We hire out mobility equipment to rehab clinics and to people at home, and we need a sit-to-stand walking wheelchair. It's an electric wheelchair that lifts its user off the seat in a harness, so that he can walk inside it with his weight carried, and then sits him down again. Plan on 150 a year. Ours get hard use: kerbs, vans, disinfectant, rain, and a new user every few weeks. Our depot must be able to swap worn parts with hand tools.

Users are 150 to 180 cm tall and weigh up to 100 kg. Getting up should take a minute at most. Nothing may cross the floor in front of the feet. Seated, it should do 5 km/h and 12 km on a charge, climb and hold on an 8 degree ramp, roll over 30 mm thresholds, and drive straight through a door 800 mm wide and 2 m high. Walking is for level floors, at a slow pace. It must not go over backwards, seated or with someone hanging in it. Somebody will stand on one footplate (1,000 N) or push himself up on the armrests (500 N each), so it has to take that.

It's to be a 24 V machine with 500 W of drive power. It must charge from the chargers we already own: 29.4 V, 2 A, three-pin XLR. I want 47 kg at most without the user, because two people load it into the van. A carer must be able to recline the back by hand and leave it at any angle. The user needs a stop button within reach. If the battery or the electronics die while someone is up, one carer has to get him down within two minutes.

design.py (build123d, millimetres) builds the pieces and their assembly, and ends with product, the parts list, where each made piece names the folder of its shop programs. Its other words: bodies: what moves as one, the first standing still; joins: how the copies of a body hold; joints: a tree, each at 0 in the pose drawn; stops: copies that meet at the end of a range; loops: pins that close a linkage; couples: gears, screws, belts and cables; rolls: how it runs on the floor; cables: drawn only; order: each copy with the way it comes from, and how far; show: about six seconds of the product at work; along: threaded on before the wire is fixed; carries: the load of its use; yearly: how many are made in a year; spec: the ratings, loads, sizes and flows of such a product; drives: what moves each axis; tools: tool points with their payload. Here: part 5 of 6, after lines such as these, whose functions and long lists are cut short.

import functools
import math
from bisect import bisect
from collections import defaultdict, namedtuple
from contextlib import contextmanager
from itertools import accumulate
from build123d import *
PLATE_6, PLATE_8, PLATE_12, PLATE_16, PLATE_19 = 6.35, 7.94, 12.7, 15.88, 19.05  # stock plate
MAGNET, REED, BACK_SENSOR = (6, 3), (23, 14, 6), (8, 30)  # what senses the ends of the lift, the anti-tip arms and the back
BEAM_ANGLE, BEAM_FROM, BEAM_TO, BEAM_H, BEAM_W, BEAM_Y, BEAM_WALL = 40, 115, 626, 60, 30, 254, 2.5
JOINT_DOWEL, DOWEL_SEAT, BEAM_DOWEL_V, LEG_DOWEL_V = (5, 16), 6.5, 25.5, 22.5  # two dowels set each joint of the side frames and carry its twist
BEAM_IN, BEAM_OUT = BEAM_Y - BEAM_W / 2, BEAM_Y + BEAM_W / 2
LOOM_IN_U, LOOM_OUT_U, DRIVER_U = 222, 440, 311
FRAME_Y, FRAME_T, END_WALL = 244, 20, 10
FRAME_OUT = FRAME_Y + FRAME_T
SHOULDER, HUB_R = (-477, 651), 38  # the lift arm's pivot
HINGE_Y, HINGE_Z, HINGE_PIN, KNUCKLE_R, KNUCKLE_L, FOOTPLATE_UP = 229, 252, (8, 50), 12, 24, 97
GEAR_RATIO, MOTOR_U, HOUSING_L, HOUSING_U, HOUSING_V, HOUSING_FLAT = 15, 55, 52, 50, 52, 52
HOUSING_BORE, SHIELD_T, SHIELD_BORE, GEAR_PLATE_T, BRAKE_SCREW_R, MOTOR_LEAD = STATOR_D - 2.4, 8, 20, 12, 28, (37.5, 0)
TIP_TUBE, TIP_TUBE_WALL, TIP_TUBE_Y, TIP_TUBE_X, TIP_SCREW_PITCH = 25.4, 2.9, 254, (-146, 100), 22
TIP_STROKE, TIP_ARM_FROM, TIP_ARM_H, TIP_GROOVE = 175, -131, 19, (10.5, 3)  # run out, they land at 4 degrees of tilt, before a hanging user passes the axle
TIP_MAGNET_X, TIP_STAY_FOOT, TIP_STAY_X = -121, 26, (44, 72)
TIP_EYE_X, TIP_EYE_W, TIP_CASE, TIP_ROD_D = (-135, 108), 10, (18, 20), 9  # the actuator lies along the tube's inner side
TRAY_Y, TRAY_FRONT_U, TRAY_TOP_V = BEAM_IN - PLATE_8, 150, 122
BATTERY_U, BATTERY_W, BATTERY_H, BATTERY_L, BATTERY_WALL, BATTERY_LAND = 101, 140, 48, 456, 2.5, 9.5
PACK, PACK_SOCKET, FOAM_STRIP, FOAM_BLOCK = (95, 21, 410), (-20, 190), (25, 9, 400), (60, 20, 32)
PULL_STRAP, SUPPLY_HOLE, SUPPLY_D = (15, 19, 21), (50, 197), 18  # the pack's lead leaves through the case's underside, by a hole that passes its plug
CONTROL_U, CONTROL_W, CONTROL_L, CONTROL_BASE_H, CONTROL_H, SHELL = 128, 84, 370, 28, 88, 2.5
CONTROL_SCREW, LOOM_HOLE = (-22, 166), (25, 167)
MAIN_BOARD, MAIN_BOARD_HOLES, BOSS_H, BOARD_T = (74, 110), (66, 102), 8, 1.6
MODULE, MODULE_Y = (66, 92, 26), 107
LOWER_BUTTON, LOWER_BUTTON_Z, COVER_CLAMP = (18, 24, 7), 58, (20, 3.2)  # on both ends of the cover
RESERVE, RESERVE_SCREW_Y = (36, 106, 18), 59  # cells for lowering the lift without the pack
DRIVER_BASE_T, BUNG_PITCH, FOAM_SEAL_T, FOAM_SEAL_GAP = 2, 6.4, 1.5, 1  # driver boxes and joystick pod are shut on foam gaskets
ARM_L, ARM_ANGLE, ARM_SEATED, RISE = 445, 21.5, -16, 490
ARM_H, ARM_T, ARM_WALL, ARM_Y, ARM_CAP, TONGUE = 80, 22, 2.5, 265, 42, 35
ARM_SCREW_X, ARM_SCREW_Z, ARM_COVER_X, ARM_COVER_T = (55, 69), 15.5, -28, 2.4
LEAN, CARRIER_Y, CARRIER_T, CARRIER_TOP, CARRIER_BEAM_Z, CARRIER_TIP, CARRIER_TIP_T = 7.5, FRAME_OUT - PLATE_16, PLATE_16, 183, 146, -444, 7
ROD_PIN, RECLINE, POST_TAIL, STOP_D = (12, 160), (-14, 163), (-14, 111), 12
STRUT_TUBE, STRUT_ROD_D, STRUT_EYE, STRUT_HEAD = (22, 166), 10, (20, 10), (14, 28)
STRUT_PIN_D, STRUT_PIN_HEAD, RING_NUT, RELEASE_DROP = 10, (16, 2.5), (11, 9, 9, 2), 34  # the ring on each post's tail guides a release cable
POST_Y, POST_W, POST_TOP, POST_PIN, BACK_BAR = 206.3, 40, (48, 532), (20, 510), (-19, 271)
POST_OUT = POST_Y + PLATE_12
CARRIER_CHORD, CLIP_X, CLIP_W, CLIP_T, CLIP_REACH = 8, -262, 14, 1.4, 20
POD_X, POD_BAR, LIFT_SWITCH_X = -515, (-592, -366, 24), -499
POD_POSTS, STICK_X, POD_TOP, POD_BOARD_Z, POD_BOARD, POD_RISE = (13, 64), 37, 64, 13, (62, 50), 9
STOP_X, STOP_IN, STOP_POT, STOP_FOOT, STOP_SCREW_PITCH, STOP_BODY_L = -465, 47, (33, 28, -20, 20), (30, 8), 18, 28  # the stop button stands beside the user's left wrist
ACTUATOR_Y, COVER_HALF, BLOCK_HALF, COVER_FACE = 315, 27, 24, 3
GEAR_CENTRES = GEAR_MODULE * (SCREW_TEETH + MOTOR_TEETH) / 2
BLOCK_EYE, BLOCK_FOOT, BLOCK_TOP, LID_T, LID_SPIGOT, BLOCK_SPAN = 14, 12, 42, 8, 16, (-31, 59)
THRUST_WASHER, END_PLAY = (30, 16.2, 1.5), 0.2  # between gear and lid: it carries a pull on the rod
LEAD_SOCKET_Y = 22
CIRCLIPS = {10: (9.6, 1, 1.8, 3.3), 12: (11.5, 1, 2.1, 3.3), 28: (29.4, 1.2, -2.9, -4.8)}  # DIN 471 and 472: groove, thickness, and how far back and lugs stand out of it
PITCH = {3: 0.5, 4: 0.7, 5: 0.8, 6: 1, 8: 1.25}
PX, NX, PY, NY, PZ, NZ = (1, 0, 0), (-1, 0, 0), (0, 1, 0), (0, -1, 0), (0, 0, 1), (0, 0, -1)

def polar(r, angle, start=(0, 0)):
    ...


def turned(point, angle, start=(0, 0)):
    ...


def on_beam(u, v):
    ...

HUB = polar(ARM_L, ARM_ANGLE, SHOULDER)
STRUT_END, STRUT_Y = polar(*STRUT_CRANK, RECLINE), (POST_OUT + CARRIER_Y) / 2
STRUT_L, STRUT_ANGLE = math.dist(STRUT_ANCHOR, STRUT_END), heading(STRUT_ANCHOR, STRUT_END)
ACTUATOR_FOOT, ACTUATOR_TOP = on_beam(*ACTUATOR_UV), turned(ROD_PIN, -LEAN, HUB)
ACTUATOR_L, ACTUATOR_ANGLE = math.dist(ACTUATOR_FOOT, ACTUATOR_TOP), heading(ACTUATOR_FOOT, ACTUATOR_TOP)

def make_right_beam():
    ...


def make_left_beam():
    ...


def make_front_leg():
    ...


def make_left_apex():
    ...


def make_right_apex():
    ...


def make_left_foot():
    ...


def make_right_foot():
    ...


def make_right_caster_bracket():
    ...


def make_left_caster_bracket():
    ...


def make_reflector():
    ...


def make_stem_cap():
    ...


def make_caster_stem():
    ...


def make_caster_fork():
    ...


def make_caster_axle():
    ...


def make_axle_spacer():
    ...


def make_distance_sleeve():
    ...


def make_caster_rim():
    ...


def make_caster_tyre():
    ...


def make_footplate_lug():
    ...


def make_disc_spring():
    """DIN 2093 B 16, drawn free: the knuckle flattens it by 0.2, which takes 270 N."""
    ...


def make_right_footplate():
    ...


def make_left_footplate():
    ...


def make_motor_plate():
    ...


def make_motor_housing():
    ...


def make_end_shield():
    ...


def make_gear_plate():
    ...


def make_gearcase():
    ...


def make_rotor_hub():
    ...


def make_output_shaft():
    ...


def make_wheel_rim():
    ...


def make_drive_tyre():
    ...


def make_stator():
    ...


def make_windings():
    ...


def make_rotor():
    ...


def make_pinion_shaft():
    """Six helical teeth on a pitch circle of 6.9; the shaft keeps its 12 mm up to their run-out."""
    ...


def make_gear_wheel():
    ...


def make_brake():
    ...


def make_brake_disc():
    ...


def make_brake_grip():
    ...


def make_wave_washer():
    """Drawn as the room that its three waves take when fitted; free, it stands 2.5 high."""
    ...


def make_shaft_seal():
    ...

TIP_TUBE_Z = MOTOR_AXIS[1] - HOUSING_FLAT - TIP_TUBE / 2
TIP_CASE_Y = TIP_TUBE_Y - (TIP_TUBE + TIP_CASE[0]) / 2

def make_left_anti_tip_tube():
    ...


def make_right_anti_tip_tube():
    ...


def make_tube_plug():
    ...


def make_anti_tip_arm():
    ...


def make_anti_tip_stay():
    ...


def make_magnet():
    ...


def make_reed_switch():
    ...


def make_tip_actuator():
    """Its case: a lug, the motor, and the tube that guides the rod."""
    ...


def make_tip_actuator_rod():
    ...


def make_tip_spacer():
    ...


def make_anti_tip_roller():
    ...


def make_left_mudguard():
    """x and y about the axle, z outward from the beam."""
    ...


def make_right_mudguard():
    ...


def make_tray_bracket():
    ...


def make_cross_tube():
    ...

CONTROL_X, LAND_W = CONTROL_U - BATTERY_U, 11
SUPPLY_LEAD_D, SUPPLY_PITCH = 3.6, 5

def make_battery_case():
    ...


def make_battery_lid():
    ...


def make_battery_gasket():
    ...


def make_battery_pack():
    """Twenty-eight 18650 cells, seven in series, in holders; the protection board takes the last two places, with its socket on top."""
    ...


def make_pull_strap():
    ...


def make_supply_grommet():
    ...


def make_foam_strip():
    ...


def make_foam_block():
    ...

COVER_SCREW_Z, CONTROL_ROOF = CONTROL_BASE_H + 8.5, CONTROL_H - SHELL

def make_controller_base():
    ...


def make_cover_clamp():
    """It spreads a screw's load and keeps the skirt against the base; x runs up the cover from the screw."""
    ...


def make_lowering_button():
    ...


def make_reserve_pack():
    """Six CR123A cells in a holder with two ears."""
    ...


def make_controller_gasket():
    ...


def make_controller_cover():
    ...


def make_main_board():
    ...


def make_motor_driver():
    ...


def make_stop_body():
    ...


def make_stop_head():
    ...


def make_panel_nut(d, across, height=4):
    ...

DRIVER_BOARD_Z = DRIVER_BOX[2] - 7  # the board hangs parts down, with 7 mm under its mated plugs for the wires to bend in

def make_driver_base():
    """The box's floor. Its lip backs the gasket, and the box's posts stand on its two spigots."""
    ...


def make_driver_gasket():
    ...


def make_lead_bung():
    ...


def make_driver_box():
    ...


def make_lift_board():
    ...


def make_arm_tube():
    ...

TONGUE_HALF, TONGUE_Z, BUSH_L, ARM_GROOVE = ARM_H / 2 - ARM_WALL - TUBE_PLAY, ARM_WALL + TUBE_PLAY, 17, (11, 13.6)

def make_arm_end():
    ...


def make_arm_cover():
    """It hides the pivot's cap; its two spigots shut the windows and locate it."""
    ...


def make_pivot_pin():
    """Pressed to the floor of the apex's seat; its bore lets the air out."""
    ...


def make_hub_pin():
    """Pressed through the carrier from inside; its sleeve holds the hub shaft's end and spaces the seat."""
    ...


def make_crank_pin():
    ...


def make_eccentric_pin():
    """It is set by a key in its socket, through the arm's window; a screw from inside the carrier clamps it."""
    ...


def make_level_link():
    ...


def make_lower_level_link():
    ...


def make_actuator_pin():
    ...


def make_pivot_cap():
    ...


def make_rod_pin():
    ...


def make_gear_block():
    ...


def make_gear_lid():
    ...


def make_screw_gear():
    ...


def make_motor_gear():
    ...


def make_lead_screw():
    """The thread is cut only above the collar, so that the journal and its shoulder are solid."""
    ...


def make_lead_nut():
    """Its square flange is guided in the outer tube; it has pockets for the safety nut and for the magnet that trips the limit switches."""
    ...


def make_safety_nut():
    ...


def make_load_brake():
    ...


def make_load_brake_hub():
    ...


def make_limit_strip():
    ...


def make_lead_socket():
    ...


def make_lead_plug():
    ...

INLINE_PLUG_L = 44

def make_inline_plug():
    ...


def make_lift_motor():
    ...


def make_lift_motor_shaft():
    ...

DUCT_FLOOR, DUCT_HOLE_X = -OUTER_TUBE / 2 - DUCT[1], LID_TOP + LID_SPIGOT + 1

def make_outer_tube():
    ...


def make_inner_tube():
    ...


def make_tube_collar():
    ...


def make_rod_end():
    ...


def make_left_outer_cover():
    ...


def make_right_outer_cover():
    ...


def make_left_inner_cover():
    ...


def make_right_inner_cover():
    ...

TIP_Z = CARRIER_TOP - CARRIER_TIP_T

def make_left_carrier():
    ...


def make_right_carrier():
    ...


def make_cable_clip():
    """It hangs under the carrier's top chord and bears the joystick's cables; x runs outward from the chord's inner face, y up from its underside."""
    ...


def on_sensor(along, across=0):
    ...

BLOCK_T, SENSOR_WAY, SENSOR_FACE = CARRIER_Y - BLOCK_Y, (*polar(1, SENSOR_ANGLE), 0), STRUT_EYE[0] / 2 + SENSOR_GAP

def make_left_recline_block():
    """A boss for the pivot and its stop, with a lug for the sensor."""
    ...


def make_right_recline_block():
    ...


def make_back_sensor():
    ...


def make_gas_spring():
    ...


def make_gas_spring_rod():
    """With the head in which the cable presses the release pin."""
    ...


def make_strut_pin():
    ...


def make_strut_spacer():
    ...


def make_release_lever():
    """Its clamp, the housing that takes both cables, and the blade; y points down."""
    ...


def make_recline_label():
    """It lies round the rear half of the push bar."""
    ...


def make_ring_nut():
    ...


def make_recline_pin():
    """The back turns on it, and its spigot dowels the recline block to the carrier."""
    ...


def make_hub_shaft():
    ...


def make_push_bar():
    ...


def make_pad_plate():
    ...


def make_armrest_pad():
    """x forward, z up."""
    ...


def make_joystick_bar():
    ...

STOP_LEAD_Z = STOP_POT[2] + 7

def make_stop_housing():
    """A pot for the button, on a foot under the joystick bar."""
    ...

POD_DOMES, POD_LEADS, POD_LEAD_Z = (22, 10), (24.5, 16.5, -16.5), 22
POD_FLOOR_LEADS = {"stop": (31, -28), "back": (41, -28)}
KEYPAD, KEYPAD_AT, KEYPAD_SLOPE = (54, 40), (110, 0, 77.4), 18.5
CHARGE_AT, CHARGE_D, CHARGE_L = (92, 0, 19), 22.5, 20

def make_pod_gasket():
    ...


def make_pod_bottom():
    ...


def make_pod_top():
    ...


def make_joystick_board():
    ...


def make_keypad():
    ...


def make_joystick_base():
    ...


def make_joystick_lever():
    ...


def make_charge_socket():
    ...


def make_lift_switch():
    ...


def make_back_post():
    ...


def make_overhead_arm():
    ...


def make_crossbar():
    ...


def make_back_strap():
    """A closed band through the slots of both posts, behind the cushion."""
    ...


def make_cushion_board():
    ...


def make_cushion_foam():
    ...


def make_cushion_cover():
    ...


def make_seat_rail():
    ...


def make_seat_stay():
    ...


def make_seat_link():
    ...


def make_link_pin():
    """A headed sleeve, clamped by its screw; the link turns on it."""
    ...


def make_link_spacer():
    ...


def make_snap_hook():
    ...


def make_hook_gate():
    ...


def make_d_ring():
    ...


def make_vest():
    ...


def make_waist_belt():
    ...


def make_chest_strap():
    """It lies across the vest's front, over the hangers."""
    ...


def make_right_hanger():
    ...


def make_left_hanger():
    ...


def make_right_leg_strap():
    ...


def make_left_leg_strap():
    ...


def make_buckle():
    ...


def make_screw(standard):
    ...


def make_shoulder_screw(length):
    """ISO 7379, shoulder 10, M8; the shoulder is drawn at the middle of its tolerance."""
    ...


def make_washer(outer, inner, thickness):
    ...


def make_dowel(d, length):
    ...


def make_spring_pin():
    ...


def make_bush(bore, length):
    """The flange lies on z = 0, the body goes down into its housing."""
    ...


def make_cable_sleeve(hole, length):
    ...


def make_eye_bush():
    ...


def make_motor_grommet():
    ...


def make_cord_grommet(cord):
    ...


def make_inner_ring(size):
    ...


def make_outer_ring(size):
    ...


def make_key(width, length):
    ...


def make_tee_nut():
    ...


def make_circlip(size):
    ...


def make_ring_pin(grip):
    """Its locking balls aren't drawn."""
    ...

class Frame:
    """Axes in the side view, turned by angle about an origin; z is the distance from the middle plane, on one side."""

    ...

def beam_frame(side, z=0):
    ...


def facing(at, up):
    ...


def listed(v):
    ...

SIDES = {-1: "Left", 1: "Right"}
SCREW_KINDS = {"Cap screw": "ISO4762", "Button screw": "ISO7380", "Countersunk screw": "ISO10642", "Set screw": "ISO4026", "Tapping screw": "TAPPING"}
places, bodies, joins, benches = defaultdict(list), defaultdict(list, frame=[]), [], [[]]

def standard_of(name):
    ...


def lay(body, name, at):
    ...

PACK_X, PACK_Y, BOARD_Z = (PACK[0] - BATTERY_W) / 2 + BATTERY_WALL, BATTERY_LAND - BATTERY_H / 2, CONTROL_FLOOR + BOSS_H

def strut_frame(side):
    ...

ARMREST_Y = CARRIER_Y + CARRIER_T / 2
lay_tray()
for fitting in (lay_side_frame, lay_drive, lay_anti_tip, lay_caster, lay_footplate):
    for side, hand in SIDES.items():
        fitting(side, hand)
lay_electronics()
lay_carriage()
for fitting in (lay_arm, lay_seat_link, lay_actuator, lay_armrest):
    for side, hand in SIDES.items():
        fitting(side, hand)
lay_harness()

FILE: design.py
# ---------------------------------------------------------------- wiring

# Rails: pack 24 V (29.4 V charged), 40 A fuse -> main board. Drive rail 24 V, 40 A peak, through the main relay, with a suppressor and a clamp.
# Switched rail 24 V, 3 A, fused: the power key wakes it by a core of the joystick bus, and the controller holds it on; switched off, nothing draws current.
# Logic rails 5 V, 1 A, from a converter on each board. Joystick rail 24 V, 2 A, fused. Charge line 29.4 V, 2 A, fused.
# Stop rail 24 V, 0.9 A: from the joystick rail through the stop button, by the stop lead and back by the joystick bus. It alone feeds the relay's coil and the brakes,
#   so the button opens the relay and closes the brakes whatever the controller does; the turning motors can feed only the drive rail.
# Reserve rail 18 V, 3 A: six lithium cells with a PTC, in the controller's cover. While the button on either end of the cover is held, it goes by a core of each lift bus
#   to a relay on the lift board, which takes the motor off its bridge: both sides run down together, in a minute at most. It needs no pack, fuse or controller.
# Drive motors and their Hall sensors: 20 A brushless drivers on the drive rail, by the motor leads. Each signal lead carries speed, direction, enable and current limit
#   to its driver, and pulses and current back. Above 31 V on the drive rail (a full or cut-off pack, downhill) the clamp pulls enable low, so that the motors run free,
#   and takes what current is left at under 35 V; the controller then closes the brakes.
# Brakes, 0.4 A each: low-side switches of the main board on the stop rail, behind a 1.5 A fuse, by the brake leads.
#   The switches of both release levers lie in series with the relay's coil, by the same leads: with a lever thrown, nothing drives and nothing lifts.
# Lift motors (2.5 A, 4 A peak), encoders and limit switches: the H-bridge board on each beam, fed from the drive rail by the lift bus. Both sides are zeroed on the lower switch.
# Stick, keypad, lift switch and back sensor: the joystick board, by the joystick bus. Charging socket: the charge lead. The carer's remote and the tilt sensor: the main board.
# Anti-tip actuators (0.3 A each) and reed switches: an H-bridge and two inputs of the main board, by the tip leads. The lift switch first runs the arms out; seated, they run in again, and the chair drives once their limit switches have cut the current.
#   They also run out when the back leaves upright, and before the controller switches itself off, but not on slopes over 3 degrees.
#   Once the lift switch is pressed they stay out, and the seated chair may roll the 300 mm before a lift with them out, at 2 km/h at most and on slopes under 3 degrees.
# The lift rises, and the raised chair drives (with 6 N m a wheel and 2 km/h at most), only while the back is upright, both anti-tip arms are out and the floor slopes under 3 degrees.
#   The lift rises only if the last 300 mm were rolled forward, so that the casters trail, and the raised chair doesn't back.
#   It may always be lowered. Reclined, the drives are off.
# The joystick bus and the charge lead are threaded through beam and arm with their contacts crimped on, and the housings are clicked on afterwards.

MAIN_PLUGS = {"battery": (-10, 0), "tip": (-33, 39.5), "power": (-15, 47), "signal": (6, 50.5), "brake": (32.5, 23), "lift": (29, 38.5), "joystick": (14, 34), "charge": (6, 31),
              "lower": (-33, 28.5), "reserve": (-33, 19)}  # y to the left
LIFT_PLUG_X, POD_PLUGS = 7, {"bus": (23, -11), "switch": (24, 12), "stick": (36, 19), "keypad": (56, 15), "stop": (31, -20.5), "back": (41, -20.5)}
PLUG_TOP, LOOM_Z = BOARD_Z + BOARD_T + 7, 46
cables = []


def run(body, frame, *spots):
    """Points of a cable, each (x, y, z, way)."""
    return [[body, listed(frame.point(*spot[:3])), listed(frame.way(spot[3]).normalized())] for spot in spots]


def cable(d, *runs, finish="black rubber"):
    cables.append({"d": d, "finish": finish, "through": [point for part in runs for point in part]})


def plug_on(lead, k, reach_from=PX):
    """Parts a cable at its point k, with a plug and socket."""
    points = lead["through"]
    body, at, way = points[k]
    first, second = ([body, listed(Vector(at) + Vector(way) * s * INLINE_PLUG_L / 2), way] for s in (-1, 1))
    cables.append({**lead, "through": [second, *points[k + 1:]]})
    lead["through"] = [*points[:k], first]
    benches[-1].append({"put": [lay(body, "Inline plug", facing(at, way))], "from": list(reach_from), "travel": 50})


def controller_frame(side):
    return Frame(side, on_beam(CONTROL_U, TRAY_TOP_V + BATTERY_H), 180 - BEAM_ANGLE, -1)


def down_the_loom(side, start, place):
    """From a plug of the main board over the driver and down through the battery case, at a place (x, z) in the hole."""
    (x, y), (hx, hz) = MAIN_PLUGS[start], (LOOM_HOLE[0] + place[0], LOOM_HOLE[1] + place[1])
    return run("frame", controller_frame(side), (x, PLUG_TOP, y, PY), (x, LOOM_Z, y + 26, PZ), (hx, LOOM_Z, hz - 26, PZ), (hx, LOOM_Z - 26, hz, NY), (hx, -BATTERY_H - 4, hz, NY))


def into_beam(side, v, z):
    return run("frame", beam_frame(side), (200, 48 + v, 190, (0.5, -0.8, 0.3)), (LOOM_IN_U - 4, v, BEAM_IN - 12, (0.2, -0.1, 1)), (LOOM_IN_U, v, BEAM_IN + 1, (0.45, 0, 1)), (LOOM_IN_U + 26, v, BEAM_Y + z, PX))


def wire_side(side, hand):
    b, c, t, f = beam_frame(side), controller_frame(side), Frame(side, ACTUATOR_FOOT, ACTUATOR_ANGLE, z=ACTUATOR_Y), Frame(side)
    case, edge, lead_u = f"{hand} actuator".lower(), MAIN_BOARD[1] / 2, MOTOR_U + MOTOR_LEAD[0]
    for name, d in (("power", 5), ("signal", 4)):
        cable(d, run("frame", c, *[(MAIN_PLUGS[name][0], BOARD_Z + BOARD_T + 3, z, PZ) for z in (edge, MODULE_Y - MODULE[1] / 2 + 11)]))
    shield = BEAM_OUT - HOUSING_L - SHIELD_T
    cable(6, run("frame", c, (LOOM_HOLE[0] - 4, 23, MODULE_Y + MODULE[1] / 2 - 11, PZ), (LOOM_HOLE[0] - 4, 0, LOOM_HOLE[1] - 3, NY), (LOOM_HOLE[0] - 4, -BATTERY_H - 4, LOOM_HOLE[1] - 3, NY)),
          run("frame", b, (128, 40, 158, (-0.6, -0.8, 0)), (lead_u, 0, shield - 14, PZ), (lead_u, 0, shield + 13, PZ)))
    cable(3, down_the_loom(side, "brake", (2, -5.5)), run("frame", b, (132, 62, 164, (-0.6, -0.8, 0.2)), (*polar(33, 45, (MOTOR_U, 0)), shield - 20, (-1, -1, 0))))
    tip_x, tip_y = TIP_EYE_X[0] + 50, TIP_CASE_Y - TIP_CASE[0] / 2
    cable(3, down_the_loom(side, "tip", (0, 0.3)), run("frame", b, (142, 64, 174, (-0.2, -1, 0.3)), (138, 0, 205, (-0.3, -1, 0.1))),
          run("frame", f, (tip_x - 32, 130, tip_y - 14, NY), (tip_x - 32, TIP_TUBE_Z, tip_y, PZ)))
    reed_z = TIP_TUBE_Z - (TIP_TUBE + REED[2]) / 2
    cable(2, run("frame", f, (tip_x - 8, TIP_TUBE_Z - TIP_CASE[1] / 2, TIP_CASE_Y + 4, NY), (tip_x + 8, reed_z + 1, TIP_CASE_Y + 9, PX), (0, reed_z + 1, TIP_CASE_Y + 11, PX),
                 (TIP_MAGNET_X + TIP_STROKE - REED[0] / 2, reed_z, TIP_TUBE_Y, PX)))
    x, y = MAIN_PLUGS["lower"]
    cable(2.5, run("frame", c, (x, PLUG_TOP, y, PY), (x + 10, LOWER_BUTTON_Z + 2, y + 40, PZ), (0, LOWER_BUTTON_Z + 2, CONTROL_L / 2 - 50, PZ), (0, LOWER_BUTTON_Z, CONTROL_L / 2 - 26.5, PZ)))
    if side < 0:
        x, y = MAIN_PLUGS["reserve"]
        cable(2.5, run("frame", c, (x, PLUG_TOP, y, PY), (x + 2, CONTROL_ROOF - 24, y, PY), (-RESERVE[0] / 2, CONTROL_ROOF - RESERVE[2] / 2, y, PX)))
    box_v = BEAM_H / 2 + DRIVER_BOARD_Z - BOARD_T - 17
    cable(5, down_the_loom(side, "lift", (5, 0)), into_beam(side, 0, 6),
          run("frame", b, (DRIVER_U - 22, -3, BEAM_Y + 3, PX), *[(DRIVER_U - BUNG_PITCH / 2, v, BEAM_Y, PY) for v in (16, BEAM_H / 2 + 2)], (DRIVER_U - LIFT_PLUG_X, box_v, BEAM_Y, (-0.3, 1, 0))))
    loop = run("frame", f, (-388, 341, 266, (-0.7, -0.6, 0.4)), (-412, 333, 281, (-0.85, 0.15, 0.5)), (-434, 372, 299, (-0.2, 1, 0.3)))
    cable(5, run("frame", b, (DRIVER_U + LIFT_PLUG_X, box_v, BEAM_Y, (-0.3, -1, 0)), *[(DRIVER_U + BUNG_PITCH / 2, v, BEAM_Y, NY) for v in (BEAM_H / 2 + 2, 16)],
                 (DRIVER_U + 22, -3, BEAM_Y + 3, PX), (LOOM_OUT_U - 22, 2, BEAM_Y, PX), (LOOM_OUT_U, -20, BEAM_Y, NY), (LOOM_OUT_U, -BEAM_H / 2 - 4, BEAM_Y, NY)), loop, run(case, t, *[(x, LEAD_SOCKET_Y, 0, PX) for x in (-36, -22, BLOCK_FOOT - 18)]))
    plug_on(cables[-1], -4)
    cable(2, run(case, t, (7, LEAD_SOCKET_Y, 8, PZ), (7.5, 32, 15, PY), (7.5, 54, 15, PY), (14, BLOCK_SPAN[1] + 1.25, 15, PX), (110, BLOCK_SPAN[1] + 1.25, 4, PX),
                 (146, GEAR_CENTRES + 15, 0, (1, -0.6, 0))), finish="grey plastic")
    for k, colour in ((-0.7, "red plastic"), (0.7, "black plastic")):  # twin leads, the limit switches' supply and signals, which go on in the motor's lead
        cable(1.2, run(case, t, (DUCT_HOLE_X + k, DUCT_FLOOR + 0.5, 0, NY), (DUCT_HOLE_X + k, -27, 8, PZ), (DUCT_HOLE_X - 1 + k, -15, 21.8, PY), (84, 21 - k, 20, (1, 0.4, -0.2)),
                       (146, GEAR_CENTRES - 8 - k, 13, (1, 0.2, -0.3))), finish=colour)
    back, (x, z) = Frame(side, HUB, -LEAN), POST_PIN  # a wire lanyard keeps each ring pin with its post
    cable(2, run(f"{hand} top pin".lower(), back, (x, z - 24, POST_OUT + 8, (0.5, -1, 0))),
          run("back", back, (x + 12, z - 62, POST_OUT + 7, (0, -1, 0)), (x + 1, z - 74, POST_OUT + 6, (-1, 0.1, 0)), (x - 16, z - 56, POST_OUT + 2, (-0.3, 1, -0.2)), (x - 20, z - 48, POST_OUT, (-0.3, 1, -0.4))),
          finish="stainless steel")
    (x, z), tail, ring_y, inside = POST_TOP, POST_TAIL[1], POST_Y - sum(RING_NUT[1:3]), POST_Y - 6  # the release cable runs down inside the straps, and slides in its ring
    cable(5, run("back", back, (x, z - RELEASE_DROP, 3.5, NY), (x - 8, z - 72, 60, (-0.3, -0.2, 1)), (0, z - 82, inside - 32, (-0.1, -0.3, 1)), (-1, z - 120, inside, NY), (-1, tail + 85, inside, NY),
                 (POST_TAIL[0], tail + 8, ring_y, NY), (POST_TAIL[0], tail - 8, ring_y, NY)),
          run(f"{hand} strut rod".lower(), strut_frame(side), (STRUT_L - 28, -46, -20, (0.2, 0, 1)), (STRUT_L - 25, -STRUT_HEAD[0] / 2 - 4, 0, PY)))


def wire_joystick():
    b, f, a, c = beam_frame(-1), Frame(-1, SHOULDER), Frame(-1, SHOULDER, ARM_ANGLE, z=ARM_Y), Frame(-1, HUB, -LEAN)
    pod = Frame(-1, turned((POD_X, TIP_Z + POD_RISE), -LEAN, HUB), 180 - LEAN, -1, ARMREST_Y)
    clip_z = CARRIER_TOP - CARRIER_CHORD + 2.4
    top, groove, over = POD_BOARD_Z + BOARD_T + 6, ARM_GROOVE[1] + 2.9, ARM_T + ARM_COVER_T + 2.8
    ends = {"joystick": [(POD_PLUGS["bus"][0], top, POD_PLUGS["bus"][1], (1, -0.1, 0.5))], "charge": [(40, 27, -17, PX), (CHARGE_AT[0] - CHARGE_L, CHARGE_AT[2] + 3, -7, (1, -0.2, 0.4))]}
    for k, (name, s, place, reach) in enumerate((("charge", 1, (0, 5.5), 146), ("joystick", -1, (-5, 3.5), 112))):
        lead_y = ARMREST_Y - POD_LEADS[k]
        cable(4.5, down_the_loom(-1, name, place), into_beam(-1, 3.2 * s, -8),
              run("frame", b, (LOOM_OUT_U, 3.2 * s + 1, BEAM_Y - 8.5, PX), (BEAM_TO - 30, 0, BEAM_Y + 2.4 * s, PX), (BEAM_TO + END_WALL, 0, BEAM_Y + 2.4 * s, PX)),
              run("frame", f, (-40 - 2.4 * s, -88, FRAME_OUT + 6, (-0.2, 0.8, 0.6)), (-32 - 2.4 * s, -48, ARM_Y + over + 2, (0.35, 1, 0))),
              run("left arm", a, (-6, 2.4 * s - 8, over + 1, (1, 0.6, 0)), (17, 2.4 * s, over, (1, 0, -0.25)), (ARM_CAP - 1, 2.4 * s, groove, PX), (ARM_L - ARM_CAP + 1, 2.4 * s, groove, PX), (ARM_L - 17, 2.4 * s, over, (1, 0, 0.25)), (ARM_L + 22, 2.4 * s, over + 2.5, PX)),
              run("carriage", c, (reach - 46, 6 - 8 * s, 286, (1, 0.3, -0.15)), (reach, 70, 268, (0, 1, -0.2)), (reach - 42, 154 + 4 * s, 246, (-0.75, 0.65, -0.1)), (10, 192, lead_y, NX),
                  (-95, 178, lead_y, NX), (-193, 172 + 5 * s, lead_y, NX), (CLIP_X, clip_z, lead_y, NX), (-440, 174, lead_y, NX)),
              run("carriage", pod, (-4, POD_LEAD_Z, -POD_LEADS[k], PX), (9, POD_LEAD_Z, -POD_LEADS[k], PX), *ends[name]))
        plug_on(cables[-1], *{"charge": (-11, PX), "joystick": (-6, PY)}[name])
    under, stop_y = TIP_Z - PLATE_6, ARMREST_Y - STOP_IN
    leads = {"stop": [(STOP_X + 4, under + STOP_POT[3] - STOP_BODY_L, stop_y, (-0.5, -1, 0)), *[(STOP_X - x, under + STOP_LEAD_Z, stop_y, NX) for x in (8, 22)]],
             "back": [(*on_sensor(SENSOR_FACE + BACK_SENSOR[1]), STRUT_Y, SENSOR_WAY), (HUB_R + 6, 170, STRUT_Y + 2, (-0.7, 0.7, 0.3)), (10, 180, CARRIER_Y - 2, NX),
                      (CLIP_X, clip_z, CARRIER_Y - 2, NX), (-345, 165, CARRIER_Y - 3, NX), (-480, 156, CARRIER_Y - 4, NX)]}
    for name, (x, y) in POD_FLOOR_LEADS.items():
        cable(2.5, run("carriage", c, *leads[name]), run("carriage", pod, (x, -4, y, PY), (x, top + 2, y, PY), (x, top + 8, y + 4, PZ), (POD_PLUGS[name][0], top + 2, POD_PLUGS[name][1], NY)))
    cable(2, run("carriage", pod, (POD_X - LIFT_SWITCH_X, POD_LEAD_Z - 10, 10, (0.2, 0.5, 1)), (-3, POD_LEAD_Z, -POD_LEADS[2], PX), (9, POD_LEAD_Z, -POD_LEADS[2], PX), (POD_PLUGS["switch"][0], top, POD_PLUGS["switch"][1], (1, -0.2, -0.5))))
    cable(2, run("carriage", pod, (STICK_X + 3, POD_TOP - 28, 8, NY), (POD_PLUGS["stick"][0], top, POD_PLUGS["stick"][1], NY)), finish="grey plastic")
    tail = turned((-22, 0), KEYPAD_SLOPE, KEYPAD_AT[::2])
    x, y = POD_PLUGS["keypad"]  # the keypad's flat tail lies in a ZIF socket
    cable(0.3, run("carriage", pod, (*tail, 0, (0.3, -1, 0)), (tail[0] - 8, 44, 10, (-0.8, -0.6, 0.4)), (x + 10, top + 2, y, NY), (x + 4, POD_BOARD_Z + BOARD_T + 1.5, y, NX)), finish="grey plastic")


for side, hand in SIDES.items():
    wire_side(side, hand)
wire_joystick()
c = controller_frame(1)
socket_x, lead_y, (plug_x, _) = PACK_X + PACK_SOCKET[0] - CONTROL_X, PACK_Y + PACK[1] + 4 - BATTERY_H / 2, MAIN_PLUGS["battery"]
for s, (dx, dz), colour in ((-1, (-4.5, 4), "red rubber"), (1, (0, 5.5), "black rubber")):  # from the pack's right end, out through the grommet and up the right sleeve
    x, z, hx, hz = SUPPLY_HOLE[0] - CONTROL_X + s * SUPPLY_PITCH / 2, SUPPLY_HOLE[1], LOOM_HOLE[0] + dx, LOOM_HOLE[1] + dz
    cable(SUPPLY_LEAD_D, run("frame", c, (socket_x - 2 * s, lead_y, PACK_SOCKET[1], PZ), (socket_x + 20, lead_y, z + 13 + 2 * s, PX), (0, lead_y, z + 11 + 2 * s, (1, 0, -0.2)),
                             (x, 10 - BATTERY_H, z, NY), (x, -BATTERY_H - 5, z, NY), ((x + hx) / 2, -BATTERY_H - 17, (z + hz) / 2, NZ), (hx, -BATTERY_H - 4, hz, PY), (hx, LOOM_Z - 12, hz, PY),
                             (hx - 8, LOOM_Z + 8, hz - 26, NZ), (plug_x + 2 * s, LOOM_Z + 8, 26, NZ), (plug_x, 28, 3.6 * s, NY)), finish=colour)


def copies_of(name, piece):
    return [at * piece for at in places[name]]


if __name__ == "__main__":
    assembly = Compound(children=[
        *copies_of("Cross tube", make_cross_tube()),  # Cross tube
        *copies_of("Tray bracket", make_tray_bracket()),  # Tray bracket
        *copies_of("Left beam", make_left_beam()),  # Left beam
        *copies_of("Left apex", make_left_apex()),  # Left apex
        *copies_of("Crank pin", make_crank_pin()),  # Crank pin
        *copies_of("Eccentric pin", make_eccentric_pin()),  # Eccentric pin
        *copies_of("Pivot pin", make_pivot_pin()),  # Pivot pin
        *copies_of("Front leg", make_front_leg()),  # Front leg
        *copies_of("Left foot", make_left_foot()),  # Left foot
        *copies_of("Seat stay", make_seat_stay()),  # Seat stay
        *copies_of("Actuator pin", make_actuator_pin()),  # Actuator pin
        *copies_of("Motor plate", make_motor_plate()),  # Motor plate

        *copies_of("Right beam", make_right_beam()),  # Right beam
        *copies_of("Right apex", make_right_apex()),  # Right apex
        *copies_of("Right foot", make_right_foot()),  # Right foot
        *copies_of("Gear plate", make_gear_plate()),  # Gear plate
        *copies_of("Pinion shaft", make_pinion_shaft()),  # Pinion shaft
        *copies_of("Rotor hub", make_rotor_hub()),  # Rotor hub
        *copies_of("Rotor", make_rotor()),  # Rotor
        *copies_of("Motor housing", make_motor_housing()),  # Motor housing
        *copies_of("Stator", make_stator()),  # Stator
        *copies_of("Windings", make_windings()),  # Windings
        *copies_of("End shield", make_end_shield()),  # End shield
        *copies_of("Wave washer", make_wave_washer()),  # Wave washer
        *copies_of("Motor grommet", make_motor_grommet()),  # Motor grommet
        *copies_of("Brake", make_brake()),  # Brake
        *copies_of("Brake grip", make_brake_grip()),  # Brake grip
        *copies_of("Brake disc", make_brake_disc()),  # Brake disc
        *copies_of("Gearcase", make_gearcase()),  # Gearcase
        *copies_of("Shaft seal", make_shaft_seal()),  # Shaft seal
        *copies_of("Output shaft", make_output_shaft()),  # Output shaft
        *copies_of("Gear wheel", make_gear_wheel()),  # Gear wheel
        *copies_of("Left anti-tip tube", make_left_anti_tip_tube()),  # Left anti-tip tube
        *copies_of("Tube plug", make_tube_plug()),  # Tube plug
        *copies_of("Anti-tip arm", make_anti_tip_arm()),  # Anti-tip arm
        *copies_of("Anti-tip roller", make_anti_tip_roller()),  # Anti-tip roller
        *copies_of("Anti-tip stay", make_anti_tip_stay()),  # Anti-tip stay
        *copies_of("Tip actuator", make_tip_actuator()),  # Tip actuator
        *copies_of("Tip actuator rod", make_tip_actuator_rod()),  # Tip actuator rod
        *copies_of("Tip spacer", make_tip_spacer()),  # Tip spacer
        *copies_of("Reed switch", make_reed_switch()),  # Reed switch
        *copies_of("Magnet", make_magnet()),  # Magnet
        *copies_of("Wheel rim", make_wheel_rim()),  # Wheel rim
        *copies_of("Drive tyre", make_drive_tyre()),  # Drive tyre
        *copies_of("Left mudguard", make_left_mudguard()),  # Left mudguard
        *copies_of("Right anti-tip tube", make_right_anti_tip_tube()),  # Right anti-tip tube
        *copies_of("Right mudguard", make_right_mudguard()),  # Right mudguard
        *copies_of("Left caster bracket", make_left_caster_bracket()),  # Left caster bracket
        *copies_of("Reflector", make_reflector()),  # Reflector
        *copies_of("Caster fork", make_caster_fork()),  # Caster fork
        *copies_of("Caster stem", make_caster_stem()),  # Caster stem
        *copies_of("Pivot cap", make_pivot_cap()),  # Pivot cap
        *copies_of("Caster rim", make_caster_rim()),  # Caster rim
        *copies_of("Caster tyre", make_caster_tyre()),  # Caster tyre
        *copies_of("Distance sleeve", make_distance_sleeve()),  # Distance sleeve
        *copies_of("Axle spacer", make_axle_spacer()),  # Axle spacer
        *copies_of("Caster axle", make_caster_axle()),  # Caster axle
        *copies_of("Stem cap", make_stem_cap()),  # Stem cap
        *copies_of("Right caster bracket", make_right_caster_bracket()),  # Right caster bracket
        *copies_of("Footplate lug", make_footplate_lug()),  # Footplate lug
        *copies_of("Disc spring", make_disc_spring()),  # Disc spring
        *copies_of("Left footplate", make_left_footplate()),  # Left footplate
        *copies_of("Right footplate", make_right_footplate()),  # Right footplate
        *copies_of("Battery case", make_battery_case()),  # Battery case
        *copies_of("Battery pack", make_battery_pack()),  # Battery pack
        *copies_of("Foam strip", make_foam_strip()),  # Foam strip
        *copies_of("Foam block", make_foam_block()),  # Foam block
        *copies_of("Pull strap", make_pull_strap()),  # Pull strap
        *copies_of("Supply grommet", make_supply_grommet()),  # Supply grommet
        *copies_of("Battery gasket", make_battery_gasket()),  # Battery gasket
        *copies_of("Battery lid", make_battery_lid()),  # Battery lid
        *copies_of("Controller base", make_controller_base()),  # Controller base
        *copies_of("Cable sleeve 20x51", make_cable_sleeve(20, 51)),  # Cable sleeve 20x51
        *copies_of("Main board", make_main_board()),  # Main board
        *copies_of("Motor driver", make_motor_driver()),  # Motor driver
        *copies_of("Controller cover", make_controller_cover()),  # Controller cover
        *copies_of("Controller gasket", make_controller_gasket()),  # Controller gasket
        *copies_of("Cover clamp", make_cover_clamp()),  # Cover clamp
        *copies_of("Lowering button", make_lowering_button()),  # Lowering button
        *copies_of("Reserve pack", make_reserve_pack()),  # Reserve pack
        *copies_of("Stop housing", make_stop_housing()),  # Stop housing
        *copies_of("Stop button", make_stop_body()),  # Stop button
        *copies_of("Stop button head", make_stop_head()),  # Stop button head
        *copies_of("Cable sleeve 16x23", make_cable_sleeve(16, 23)),  # Cable sleeve 16x23
        *copies_of("Cable sleeve 16x25", make_cable_sleeve(16, 25)),  # Cable sleeve 16x25
        *copies_of("Cable sleeve 20x3", make_cable_sleeve(20, 3)),  # Cable sleeve 20x3
        *copies_of("Driver box", make_driver_box()),  # Driver box
        *copies_of("Driver base", make_driver_base()),  # Driver base
        *copies_of("Driver gasket", make_driver_gasket()),  # Driver gasket
        *copies_of("Lead bung", make_lead_bung()),  # Lead bung
        *copies_of("Lift board", make_lift_board()),  # Lift board
        *copies_of("Crossbar", make_crossbar()),  # Crossbar
        *copies_of("Seat rail", make_seat_rail()),  # Seat rail
        *copies_of("Cushion board", make_cushion_board()),  # Cushion board
        *copies_of("Tee nut", make_tee_nut()),  # Tee nut
        *copies_of("Cushion foam", make_cushion_foam()),  # Cushion foam
        *copies_of("Cushion cover", make_cushion_cover()),  # Cushion cover
        *copies_of("Hub shaft", make_hub_shaft()),  # Hub shaft
        *copies_of("Left carrier", make_left_carrier()),  # Left carrier
        *copies_of("Hub pin", make_hub_pin()),  # Hub pin
        *copies_of("Rod pin", make_rod_pin()),  # Rod pin
        *copies_of("Left recline block", make_left_recline_block()),  # Left recline block
        *copies_of("Back sensor", make_back_sensor()),  # Back sensor
        *copies_of("Right carrier", make_right_carrier()),  # Right carrier
        *copies_of("Right recline block", make_right_recline_block()),  # Right recline block
        *copies_of("Back post", make_back_post()),  # Back post
        *copies_of("Overhead arm", make_overhead_arm()),  # Overhead arm
        *copies_of("Push bar", make_push_bar()),  # Push bar
        *copies_of("Back strap", make_back_strap()),  # Back strap
        *copies_of("Recline pin", make_recline_pin()),  # Recline pin
        *copies_of("Gas spring", make_gas_spring()),  # Gas spring
        *copies_of("Gas spring rod", make_gas_spring_rod()),  # Gas spring rod
        *copies_of("Strut pin", make_strut_pin()),  # Strut pin
        *copies_of("Strut spacer", make_strut_spacer()),  # Strut spacer
        *copies_of("Release lever", make_release_lever()),  # Release lever
        *copies_of("Recline label", make_recline_label()),  # Recline label
        *copies_of("Ring nut", make_ring_nut()),  # Ring nut
        *copies_of("Arm tube", make_arm_tube()),  # Arm tube
        *copies_of("Arm end", make_arm_end()),  # Arm end
        *copies_of("Level link", make_level_link()),  # Level link
        *copies_of("Lower level link", make_lower_level_link()),  # Lower level link
        *copies_of("Eye bush", make_eye_bush()),  # Eye bush
        *copies_of("Arm cover", make_arm_cover()),  # Arm cover
        *copies_of("Seat link", make_seat_link()),  # Seat link
        *copies_of("Link spacer", make_link_spacer()),  # Link spacer
        *copies_of("Link pin", make_link_pin()),  # Link pin
        *copies_of("Gear block", make_gear_block()),  # Gear block
        *copies_of("Lead screw", make_lead_screw()),  # Lead screw
        *copies_of("Screw gear", make_screw_gear()),  # Screw gear
        *copies_of("Gear lid", make_gear_lid()),  # Gear lid
        *copies_of("Lift motor", make_lift_motor()),  # Lift motor
        *copies_of("Lift motor shaft", make_lift_motor_shaft()),  # Lift motor shaft
        *copies_of("Motor gear", make_motor_gear()),  # Motor gear
        *copies_of("Lead nut", make_lead_nut()),  # Lead nut
        *copies_of("Safety nut", make_safety_nut()),  # Safety nut
        *copies_of("Load brake", make_load_brake()),  # Load brake
        *copies_of("Load brake hub", make_load_brake_hub()),  # Load brake hub
        *copies_of("Inner tube", make_inner_tube()),  # Inner tube
        *copies_of("Spring pin", make_spring_pin()),  # Spring pin
        *copies_of("Outer tube", make_outer_tube()),  # Outer tube
        *copies_of("Limit strip", make_limit_strip()),  # Limit strip
        *copies_of("Tube collar", make_tube_collar()),  # Tube collar
        *copies_of("Rod end", make_rod_end()),  # Rod end
        *copies_of("Lead socket", make_lead_socket()),  # Lead socket
        *copies_of("Lead plug", make_lead_plug()),  # Lead plug
        *copies_of("Left outer cover", make_left_outer_cover()),  # Left outer cover
        *copies_of("Left inner cover", make_left_inner_cover()),  # Left inner cover
        *copies_of("Right outer cover", make_right_outer_cover()),  # Right outer cover
        *copies_of("Right inner cover", make_right_inner_cover()),  # Right inner cover
        *copies_of("Pad plate", make_pad_plate()),  # Pad plate
        *copies_of("Armrest pad", make_armrest_pad()),  # Armrest pad
        *copies_of("Cable clip", make_cable_clip()),  # Cable clip
        *copies_of("Joystick bar", make_joystick_bar()),  # Joystick bar
        *copies_of("Lift switch", make_lift_switch()),  # Lift switch
        *copies_of("Pod bottom", make_pod_bottom()),  # Pod bottom
        *copies_of("Charging socket", make_charge_socket()),  # Charging socket
        *copies_of("Cord grommet", make_cord_grommet(4.5)),  # Cord grommet
        *copies_of("Thin cord grommet", make_cord_grommet(2)),  # Thin cord grommet
        *copies_of("Pod gasket", make_pod_gasket()),  # Pod gasket
        *copies_of("Joystick board", make_joystick_board()),  # Joystick board
        *copies_of("Pod top", make_pod_top()),  # Pod top
        *copies_of("Joystick", make_joystick_base()),  # Joystick
        *copies_of("Joystick lever", make_joystick_lever()),  # Joystick lever
        *copies_of("Keypad", make_keypad()),  # Keypad
        *copies_of("Snap hook", make_snap_hook()),  # Snap hook
        *copies_of("D-ring", make_d_ring()),  # D-ring
        *copies_of("Left hanger", make_left_hanger()),  # Left hanger
        *copies_of("Buckle", make_buckle()),  # Buckle
        *copies_of("Left leg strap", make_left_leg_strap()),  # Left leg strap
        *copies_of("Right hanger", make_right_hanger()),  # Right hanger
        *copies_of("Right leg strap", make_right_leg_strap()),  # Right leg strap
        *copies_of("Vest", make_vest()),  # Vest
        *copies_of("Waist belt", make_waist_belt()),  # Waist belt
        *copies_of("Chest strap", make_chest_strap()),  # Chest strap
        *copies_of("Hook gate", make_hook_gate()),  # Hook gate
        *copies_of("Inline plug", make_inline_plug()),  # Inline plug
        *copies_of("Bearing 608 inner ring", make_inner_ring("608")),  # Bearing 608 inner ring
        *copies_of("Bearing 608 outer ring", make_outer_ring("608")),  # Bearing 608 outer ring
        *copies_of("Bearing 6001 inner ring", make_inner_ring("6001")),  # Bearing 6001 inner ring
        *copies_of("Bearing 6001 outer ring", make_outer_ring("6001")),  # Bearing 6001 outer ring
        *copies_of("Bearing 6003 inner ring", make_inner_ring("6003")),  # Bearing 6003 inner ring
        *copies_of("Bearing 6003 outer ring", make_outer_ring("6003")),  # Bearing 6003 outer ring
        *copies_of("Bearing 6201 inner ring", make_inner_ring("6201")),  # Bearing 6201 inner ring
        *copies_of("Bearing 6201 outer ring", make_outer_ring("6201")),  # Bearing 6201 outer ring
        *copies_of("Bush 16x9", make_bush(16, 9)),  # Bush 16x9
        *copies_of("Bush 16x12", make_bush(16, 12)),  # Bush 16x12
        *copies_of("Bush 16x17", make_bush(16, 17)),  # Bush 16x17
        *copies_of("Button screw M3x10", make_screw("ISO7380 M3x10")),  # Button screw M3x10
        *copies_of("Button screw M4x10", make_screw("ISO7380 M4x10")),  # Button screw M4x10
        *copies_of("Button screw M4x12", make_screw("ISO7380 M4x12")),  # Button screw M4x12
        *copies_of("Button screw M5x10", make_screw("ISO7380 M5x10")),  # Button screw M5x10
        *copies_of("Button screw M5x12", make_screw("ISO7380 M5x12")),  # Button screw M5x12
        *copies_of("Button screw M5x16", make_screw("ISO7380 M5x16")),  # Button screw M5x16
        *copies_of("Button screw M5x20", make_screw("ISO7380 M5x20")),  # Button screw M5x20
        *copies_of("Button screw M5x30", make_screw("ISO7380 M5x30")),  # Button screw M5x30
        *copies_of("Button screw M5x35", make_screw("ISO7380 M5x35")),  # Button screw M5x35
        *copies_of("Button screw M5x45", make_screw("ISO7380 M5x45")),  # Button screw M5x45
        *copies_of("Button screw M6x12", make_screw("ISO7380 M6x12")),  # Button screw M6x12
        *copies_of("Button screw M6x20", make_screw("ISO7380 M6x20")),  # Button screw M6x20
        *copies_of("Button screw M6x30", make_screw("ISO7380 M6x30")),  # Button screw M6x30
        *copies_of("Button screw M8x20", make_screw("ISO7380 M8x20")),  # Button screw M8x20
        *copies_of("Button screw M8x25", make_screw("ISO7380 M8x25")),  # Button screw M8x25
        *copies_of("Button screw M8x40", make_screw("ISO7380 M8x40")),  # Button screw M8x40
        *copies_of("Button screw M8x45", make_screw("ISO7380 M8x45")),  # Button screw M8x45
        *copies_of("Cap screw M4x16", make_screw("ISO4762 M4x16")),  # Cap screw M4x16
        *copies_of("Cap screw M4x30", make_screw("ISO4762 M4x30")),  # Cap screw M4x30
        *copies_of("Cap screw M4x50", make_screw("ISO4762 M4x50")),  # Cap screw M4x50
        *copies_of("Cap screw M5x35", make_screw("ISO4762 M5x35")),  # Cap screw M5x35
        *copies_of("Cap screw M5x70", make_screw("ISO4762 M5x70")),  # Cap screw M5x70
        *copies_of("Cap screw M6x20", make_screw("ISO4762 M6x20")),  # Cap screw M6x20
        *copies_of("Cap screw M6x45", make_screw("ISO4762 M6x45")),  # Cap screw M6x45
        *copies_of("Cap screw M8x25", make_screw("ISO4762 M8x25")),  # Cap screw M8x25
        *copies_of("Circlip 10", make_circlip(10)),  # Circlip 10
        *copies_of("Circlip 12", make_circlip(12)),  # Circlip 12
        *copies_of("Circlip 28", make_circlip(28)),  # Circlip 28
        *copies_of("Countersunk screw M3x12", make_screw("ISO10642 M3x12")),  # Countersunk screw M3x12
        *copies_of("Countersunk screw M6x16", make_screw("ISO10642 M6x16")),  # Countersunk screw M6x16
        *copies_of("Countersunk screw M6x55", make_screw("ISO10642 M6x55")),  # Countersunk screw M6x55
        *copies_of("Countersunk screw M8x25", make_screw("ISO10642 M8x25")),  # Countersunk screw M8x25
        *copies_of("Countersunk screw M8x35", make_screw("ISO10642 M8x35")),  # Countersunk screw M8x35
        *copies_of("Dowel 4x16", make_dowel(4, 16)),  # Dowel 4x16
        *copies_of("Dowel 12x40", make_dowel(12, 40)),  # Dowel 12x40
        *copies_of("Hardened dowel", make_dowel(*HINGE_PIN)),  # Hardened dowel
        *copies_of("Joint dowel", make_dowel(*JOINT_DOWEL)),  # Joint dowel
        *copies_of("Key 2x2x10", make_key(2, 10)),  # Key 2x2x10
        *copies_of("Key 4x4x10", make_key(4, 10)),  # Key 4x4x10
        *copies_of("Key 5x5x12", make_key(5, 12)),  # Key 5x5x12
        *copies_of("Nut M4", make_panel_nut(4, 7, 3.2)),  # Nut M4
        *copies_of("Panel nut M8", make_panel_nut(8, 13)),  # Panel nut M8
        *copies_of("Panel nut M16", make_panel_nut(16, 19)),  # Panel nut M16
        *copies_of("Panel nut M28", make_panel_nut(28, 32)),  # Panel nut M28
        *copies_of("Ring pin 8x26", make_ring_pin(26)),  # Ring pin 8x26
        *copies_of("Set screw M4x12", make_screw("ISO4026 M4x12")),  # Set screw M4x12
        *copies_of("Set screw M6x30", make_screw("ISO4026 M6x30")),  # Set screw M6x30
        *copies_of("Shoulder screw 10x20", make_shoulder_screw(20)),  # Shoulder screw 10x20
        *copies_of("Tapping screw 2.2x6.5", make_screw("TAPPING 2.2x6.5")),  # Tapping screw 2.2x6.5
        *copies_of("Tapping screw 2.2x9.5", make_screw("TAPPING 2.2x9.5")),  # Tapping screw 2.2x9.5
        *copies_of("Tapping screw 2.9x9.5", make_screw("TAPPING 2.9x9.5")),  # Tapping screw 2.9x9.5
        *copies_of("Tapping screw 2.9x16", make_screw("TAPPING 2.9x16")),  # Tapping screw 2.9x16
        *copies_of("Tapping screw 3.5x25", make_screw("TAPPING 3.5x25")),  # Tapping screw 3.5x25
        *copies_of("Tapping screw 3.5x38", make_screw("TAPPING 3.5x38")),  # Tapping screw 3.5x38
        *copies_of("Thrust washer", make_washer(*THRUST_WASHER)),  # Thrust washer
        *copies_of("Washer 6x18", make_washer(18, 6.4, 1.6)),  # Washer 6x18
    ])


# ---------------------------------------------------------------- product

GREY, BLACK, SILVER, BLUE = "#4b4e5e anodised aluminium", "#17181b anodised aluminium", "#cfd2d6 anodised aluminium", "#1d55c8 anodised aluminium"
PLATE, PROFILE, STEEL = "aluminium 6061-T6", "aluminium 6063-T6", "steel C45"
MADE = {
    (PROFILE, GREY): ["Left beam", "Right beam", "Front leg", "Cross tube", "Crossbar", "Left anti-tip tube", "Right anti-tip tube"],
    (PROFILE, SILVER): ["Arm tube", "Outer tube", "Inner tube", "Caster fork"],
    (PROFILE, BLUE): ["Battery case"],
    (PLATE, BLUE): ["Battery lid"],
    (PLATE, GREY): ["Left apex", "Right apex", "Left caster bracket", "Right caster bracket", "Anti-tip stay",
                    "Footplate lug", "Seat rail", "Seat link", "Left carrier", "Right carrier", "Left recline block", "Right recline block", "Back post", "Overhead arm"],
    ("aluminium 7075-T6", GREY): ["Tray bracket", "Joystick bar", "Anti-tip arm", "Left foot", "Right foot", "Seat stay", "Motor plate"],
    (PLATE, BLACK): ["Gear plate", "Motor housing", "End shield", "Gearcase", "Arm end", "Rod end", "Hub shaft", "Push bar", "Link spacer", "Strut spacer"],
    (PLATE, SILVER): ["Wheel rim", "Caster rim"],
    (PLATE, "aluminium"): ["Rotor hub", "Axle spacer", "Distance sleeve", "Gear block", "Gear lid", "Pad plate", "Tip spacer"],
    (STEEL, "blackened steel"): ["Actuator pin", "Rod pin", "Pivot pin", "Hub pin", "Recline pin", "Link pin", "Pivot cap", "Output shaft", "Caster axle"],
    ("alloy steel 42CrMo4", "blackened steel"): ["Crank pin", "Eccentric pin", "Strut pin", "Caster stem"],
    ("case-hardening steel 16MnCr5", "steel"): ["Screw gear", "Motor gear"],
    ("structural steel S355", "zinc steel"): ["Level link", "Lower level link"],
    ("foam", "black foam"): ["Controller gasket", "Driver gasket"],
    ("rubber EPDM", "black rubber"): ["Battery gasket"],
    ("acetal (POM)", "black plastic"): ["Anti-tip roller"],
    ("PP", "black plastic"): ["Left mudguard", "Right mudguard"],
    ("PA6-GF30", "black plastic"): ["Left footplate", "Right footplate"],
    ("PC-ABS V0", "black plastic"): ["Controller base", "Controller cover"],
    ("PA12", "black plastic"): ["Tube collar", "Left outer cover", "Right outer cover", "Left inner cover", "Right inner cover", "Pod bottom", "Pod top", "Arm cover", "Stop housing", "Cable clip"],
    ("PA12", "#1d55c8 plastic"): ["Driver box", "Driver base"],
    ("PA12", "grey plastic"): ["Cover clamp"],
    ("plywood", "plywood"): ["Cushion board"],
    ("foam", "#e6dcb4 foam"): ["Cushion foam"],
    ("foam", "black rubber"): ["Armrest pad"],
    ("fabric", "black fabric"): ["Cushion cover"],
    ("FR4", "green"): ["Main board", "Lift board", "Joystick board"]}

MOTOR = "frameless brushless motor 85 x 20, bore 51, wound for 24 V, 250 W, 1.18 N m, 2.1 N m at 20 A, Hall sensors"
REDUCER = "helical reducer gear set 15:1, 6 and 90 teeth, 55 mm centres"
BRAKE = "spring-applied wheelchair brake 3 N m, 24 V 10 W, floating disc with a 10 mm D-bore, release lever with microswitch"
LIFT_MOTOR = "planetary gear motor 36 mm, 24 V 60 W, 160 rpm, 2.5 N m, Hall encoder, hexagon on the shaft's end"
LEAD_SCREW = "lead screw Tr14 x 3 cut on 16 mm bar, greased, with guided acetal nut and bronze safety nut, machined ends"
LOAD_BRAKE_UNIT = "wrap-spring load brake 16 x 26 x 11, free when lifting, holds 1 N m when lowering"
LEAD_PLUG = "keyed 8-way socket and plug, 6 A"
HARNESS = "walking harness with vest, leg straps and rings, 150 kg"
STOP = "short emergency stop button for a 16 mm hole, mushroom head, one opening contact, 24 V 3 A"
HOOK_UNIT = "safety snap hook 96 x 8 with sprung gate, 9 kN"
GAS_SPRING = "lockable gas spring 10/22, stroke 100, 325 between eyes, 700 N, damped, locks rigid against 4 kN, cable release"
TIP_ACTUATOR = "micro linear actuator 24 V 0.3 A, stroke 175, 100 N, 20 mm/s, self-locking to 300 N, limit switches, IP65"
JOYSTICK = "two-axis Hall joystick 5 V with boot, M28 bush"


def bought(name, material, finish, grams, *threads):
    return {"bought": name, "material": material, "finish": finish, "grams": grams, **({"threads": list(threads)} if threads else {})}


def thread(male, d, start, end, pitch=None):
    return {"male": male, "d": d, "pitch": pitch or PITCH[d], "from": listed(start), "to": listed(end)}


pieces = {name: {"folder": name.lower().replace(" ", "_").replace("-", "_"), "material": material, "finish": finish} for (material, finish), names in MADE.items() for name in names}
pieces |= {name: {"bought": standard_of(name), "finish": "zinc steel"} for name in places if name.rpartition(" ")[0] in SCREW_KINDS}
pieces |= {name: {"bought": f"BEARING {name.split()[1]}"} for name in places if name.startswith("Bearing")}
pieces |= {name: {"bought": f"ISO2338 {name.split()[1]}"} for name in places if name.startswith("Dowel")}
pieces |= {f"Bush {d}x{l}": bought(f"flanged plain bush {d} x {d + 2} x {l}, flange {d + 8}, plastic", "filled pa6 with solid lubricant", "dark grey plastic", g)
           for d, l, g in ((16, 9, 1), (16, 12, 1.2), (16, 17, 1.6))}
pieces |= {name: bought(f"flanged cable bush {name.split()[2]}, PVC", "PVC", "black plastic", 2) for name in places if name.startswith("Cable sleeve")}
pieces |= {f"Key {w}x{w}x{l}": bought(f"parallel key DIN6885 A {w} x {w} x {l}, steel C45", STEEL, "steel", g) for w, l, g in ((2, 10, 0.3), (4, 10, 1.1), (5, 12, 2.1))}
pieces |= {f"Circlip {d}": {**bought(f"{kind} {d} x {CIRCLIPS[d][1]}, groove {CIRCLIPS[d][0]}", "spring steel", "blackened steel", g), "flexible": True}
           for d, kind, g in ((10, "shaft circlip DIN 471", 0.35), (12, "shaft circlip DIN 471", 0.5), (28, "bore circlip DIN 472", 1.8))}
pieces |= {
    "Stator": bought(MOTOR, "laminated silicon steel", "steel", 252), "Windings": bought(MOTOR, "copper, potted", "copper", 62), "Rotor": bought(MOTOR, "steel ring with neodymium magnets", "nickel", 170),
    "Pinion shaft": bought(REDUCER, "case-hardening steel 16MnCr5", "steel", 118), "Gear wheel": bought(REDUCER, "case-hardening steel 16MnCr5", "steel", 405),
    "Brake": bought(BRAKE, "mild steel S235", "black paint", 480), "Brake disc": bought(BRAKE, "steel hub with linings", "steel", 40), "Brake grip": bought(BRAKE, "PA6", "red plastic", 7),
    "Shaft seal": bought("rotary shaft seal 17 x 30 x 7, type A, nbr", "rubber NBR", "black rubber", 5),
    "Drive tyre": bought("solid foamed tyre 10 x 2.125, grooved rim seat 178", "polyurethane foam rubber", "black rubber", 560),
    "Caster tyre": bought("solid foamed tyre 200 x 50, grooved rim seat 120", "polyurethane foam rubber", "black rubber", 400),
    "Tube plug": bought("ribbed end plug for 1 inch square tube, 1/8 inch wall", "polyethylene", "black plastic", 3.2),
    "Stem cap": bought("domed, barbed dust cap for a 28 mm bore", "polyethylene", "black plastic", 4),
    "Reflector": bought("self-adhesive reflector strip 28 mm", "PVC", "#d8201a plastic", 4),
    "Recline label": bought("printed and laminated self-adhesive label 80 x 25", "PVC", "yellow plastic", 0.8),
    "Washer 6x18": bought("large washer ISO7093 M6, 18 x 1.6, zinc steel", "mild steel", "zinc steel", 2.8),
    "Ring pin 8x26": bought("ball lock pin with ring, 8 mm, grip 26", "stainless steel 304", "stainless steel", 18),
    "Gas spring": bought(GAS_SPRING, "steel", "black paint", 235), "Gas spring rod": bought(GAS_SPRING, "steel", "blackened steel", 145),
    "Release lever": bought("self-returning release lever for two gas springs, with clamp for a 16 mm bar", "PA6", "black plastic", 30),
    "Ring nut": bought("small ring nut M6, ring 14 inside", "stainless steel 304", "stainless steel", 10, thread(False, 6, (0, 0, 0), (0, 0, RING_NUT[1] - 1))),
    "Tip actuator": bought(TIP_ACTUATOR, "aluminium and PA6", "black plastic", 75), "Tip actuator rod": bought(TIP_ACTUATOR, "aluminium", "aluminium", 25),
    "Lowering button": bought("push button for a 16 mm hole, head 18 x 24, closing while held, 24 V 5 A, IP65", "PA6", "white plastic", 9, thread(True, 16, (0, 0, 0), (0, 0, -9.5), 1)),
    "Reserve pack": bought("holder with six CR123A lithium cells, 18 V 1.5 Ah, 3 A, with PTC protection and lead", "lithium cells", "black plastic", 120),
    "Pod gasket": bought("self-adhesive closed-cell foam tape 2.5 x 1.5", "foam", "black foam", 0.2),
    "Lead bung": bought("split sealing bung 15.5 for two 5 mm leads", "rubber EPDM", "black rubber", 1.2),
    "Joint dowel": bought("hardened dowel pin 5 m6 x 16, steel, ISO 8734", "hardened steel", "steel", 2.4),
    "Nut M4": {"bought": "ISO4032 M4", "finish": "zinc steel"},
    "Panel nut M8": bought("panel nut M8 x 1", "brass", "nickel", 2.5, thread(False, 8, (0, 0, 0), (0, 0, 4), 1)),
    "Thin cord grommet": bought("strain relief grommet for a 2 mm cord", "rubber EPDM", "black rubber", 0.5),
    "Cord grommet": bought("strain relief grommet for a 4.5 mm cord", "rubber EPDM", "black rubber", 0.3),
    "Motor grommet": bought("sealing grommet for a 6 mm cord", "rubber EPDM", "black rubber", 0.3),
    "Shoulder screw 10x20": bought("shoulder screw 10 x 20, M8, ISO 7379, 12.9", "alloy steel 12.9", "blackened steel", 26, thread(True, 8, (0, 0, -2.8), (0, 0, -13))),
    "Hardened dowel": bought("hardened dowel pin 8 m6 x 50, steel, ISO 8734", "hardened steel", "steel", 19.5),
    "Thrust washer": bought("plain thrust washer 16 x 30 x 1.5, plastic", "filled pa6 with solid lubricant", "dark grey plastic", 0.8),
    "Foam strip": bought("self-adhesive foam strip 25 x 9, faced with slip film", "foam", "black foam", 9), "Foam block": bought("self-adhesive foam block 60 x 20 x 32", "foam", "black foam", 4),
    "Spring pin": bought("roll pin 4 x 32, spring steel", "spring steel", "blackened steel", 1.8),
    "Tee nut": bought("tee nut M5 x 8, four prongs, steel", "mild steel", "zinc steel", 2.7, thread(False, 5, (0, 0, -6.8), (0, 0, 1.2))),
    "Battery pack": bought("lithium-ion pack 24 V 10.4 Ah, 7S4P 18650, with protection board, thermistor and 40 A fuse", "lithium-ion cells", "blue plastic", 1450),
    "Motor driver": bought("brushless motor driver 24 V 20 A, Hall inputs, enable and current limit inputs, current monitor, with heat sink", "aluminium and FR4", "black paint", 150),
    "Stop button": bought(STOP, "PA6", "yellow plastic", 14, thread(True, 16, (0, 0, 0), (0, 0, -9.5), 1)), "Stop button head": bought(STOP, "PA6", "red plastic", 6),
    "Panel nut M16": bought("panel nut M16 x 1", "PA6", "black plastic", 1, thread(False, 16, (0, 0, 0), (0, 0, 4), 1)),
    "Lift motor": bought(LIFT_MOTOR, "steel", "zinc steel", 420, *[thread(False, 3, (*polar(14, 45 + 90 * k), 0), (*polar(14, 45 + 90 * k), 7)) for k in range(4)]),
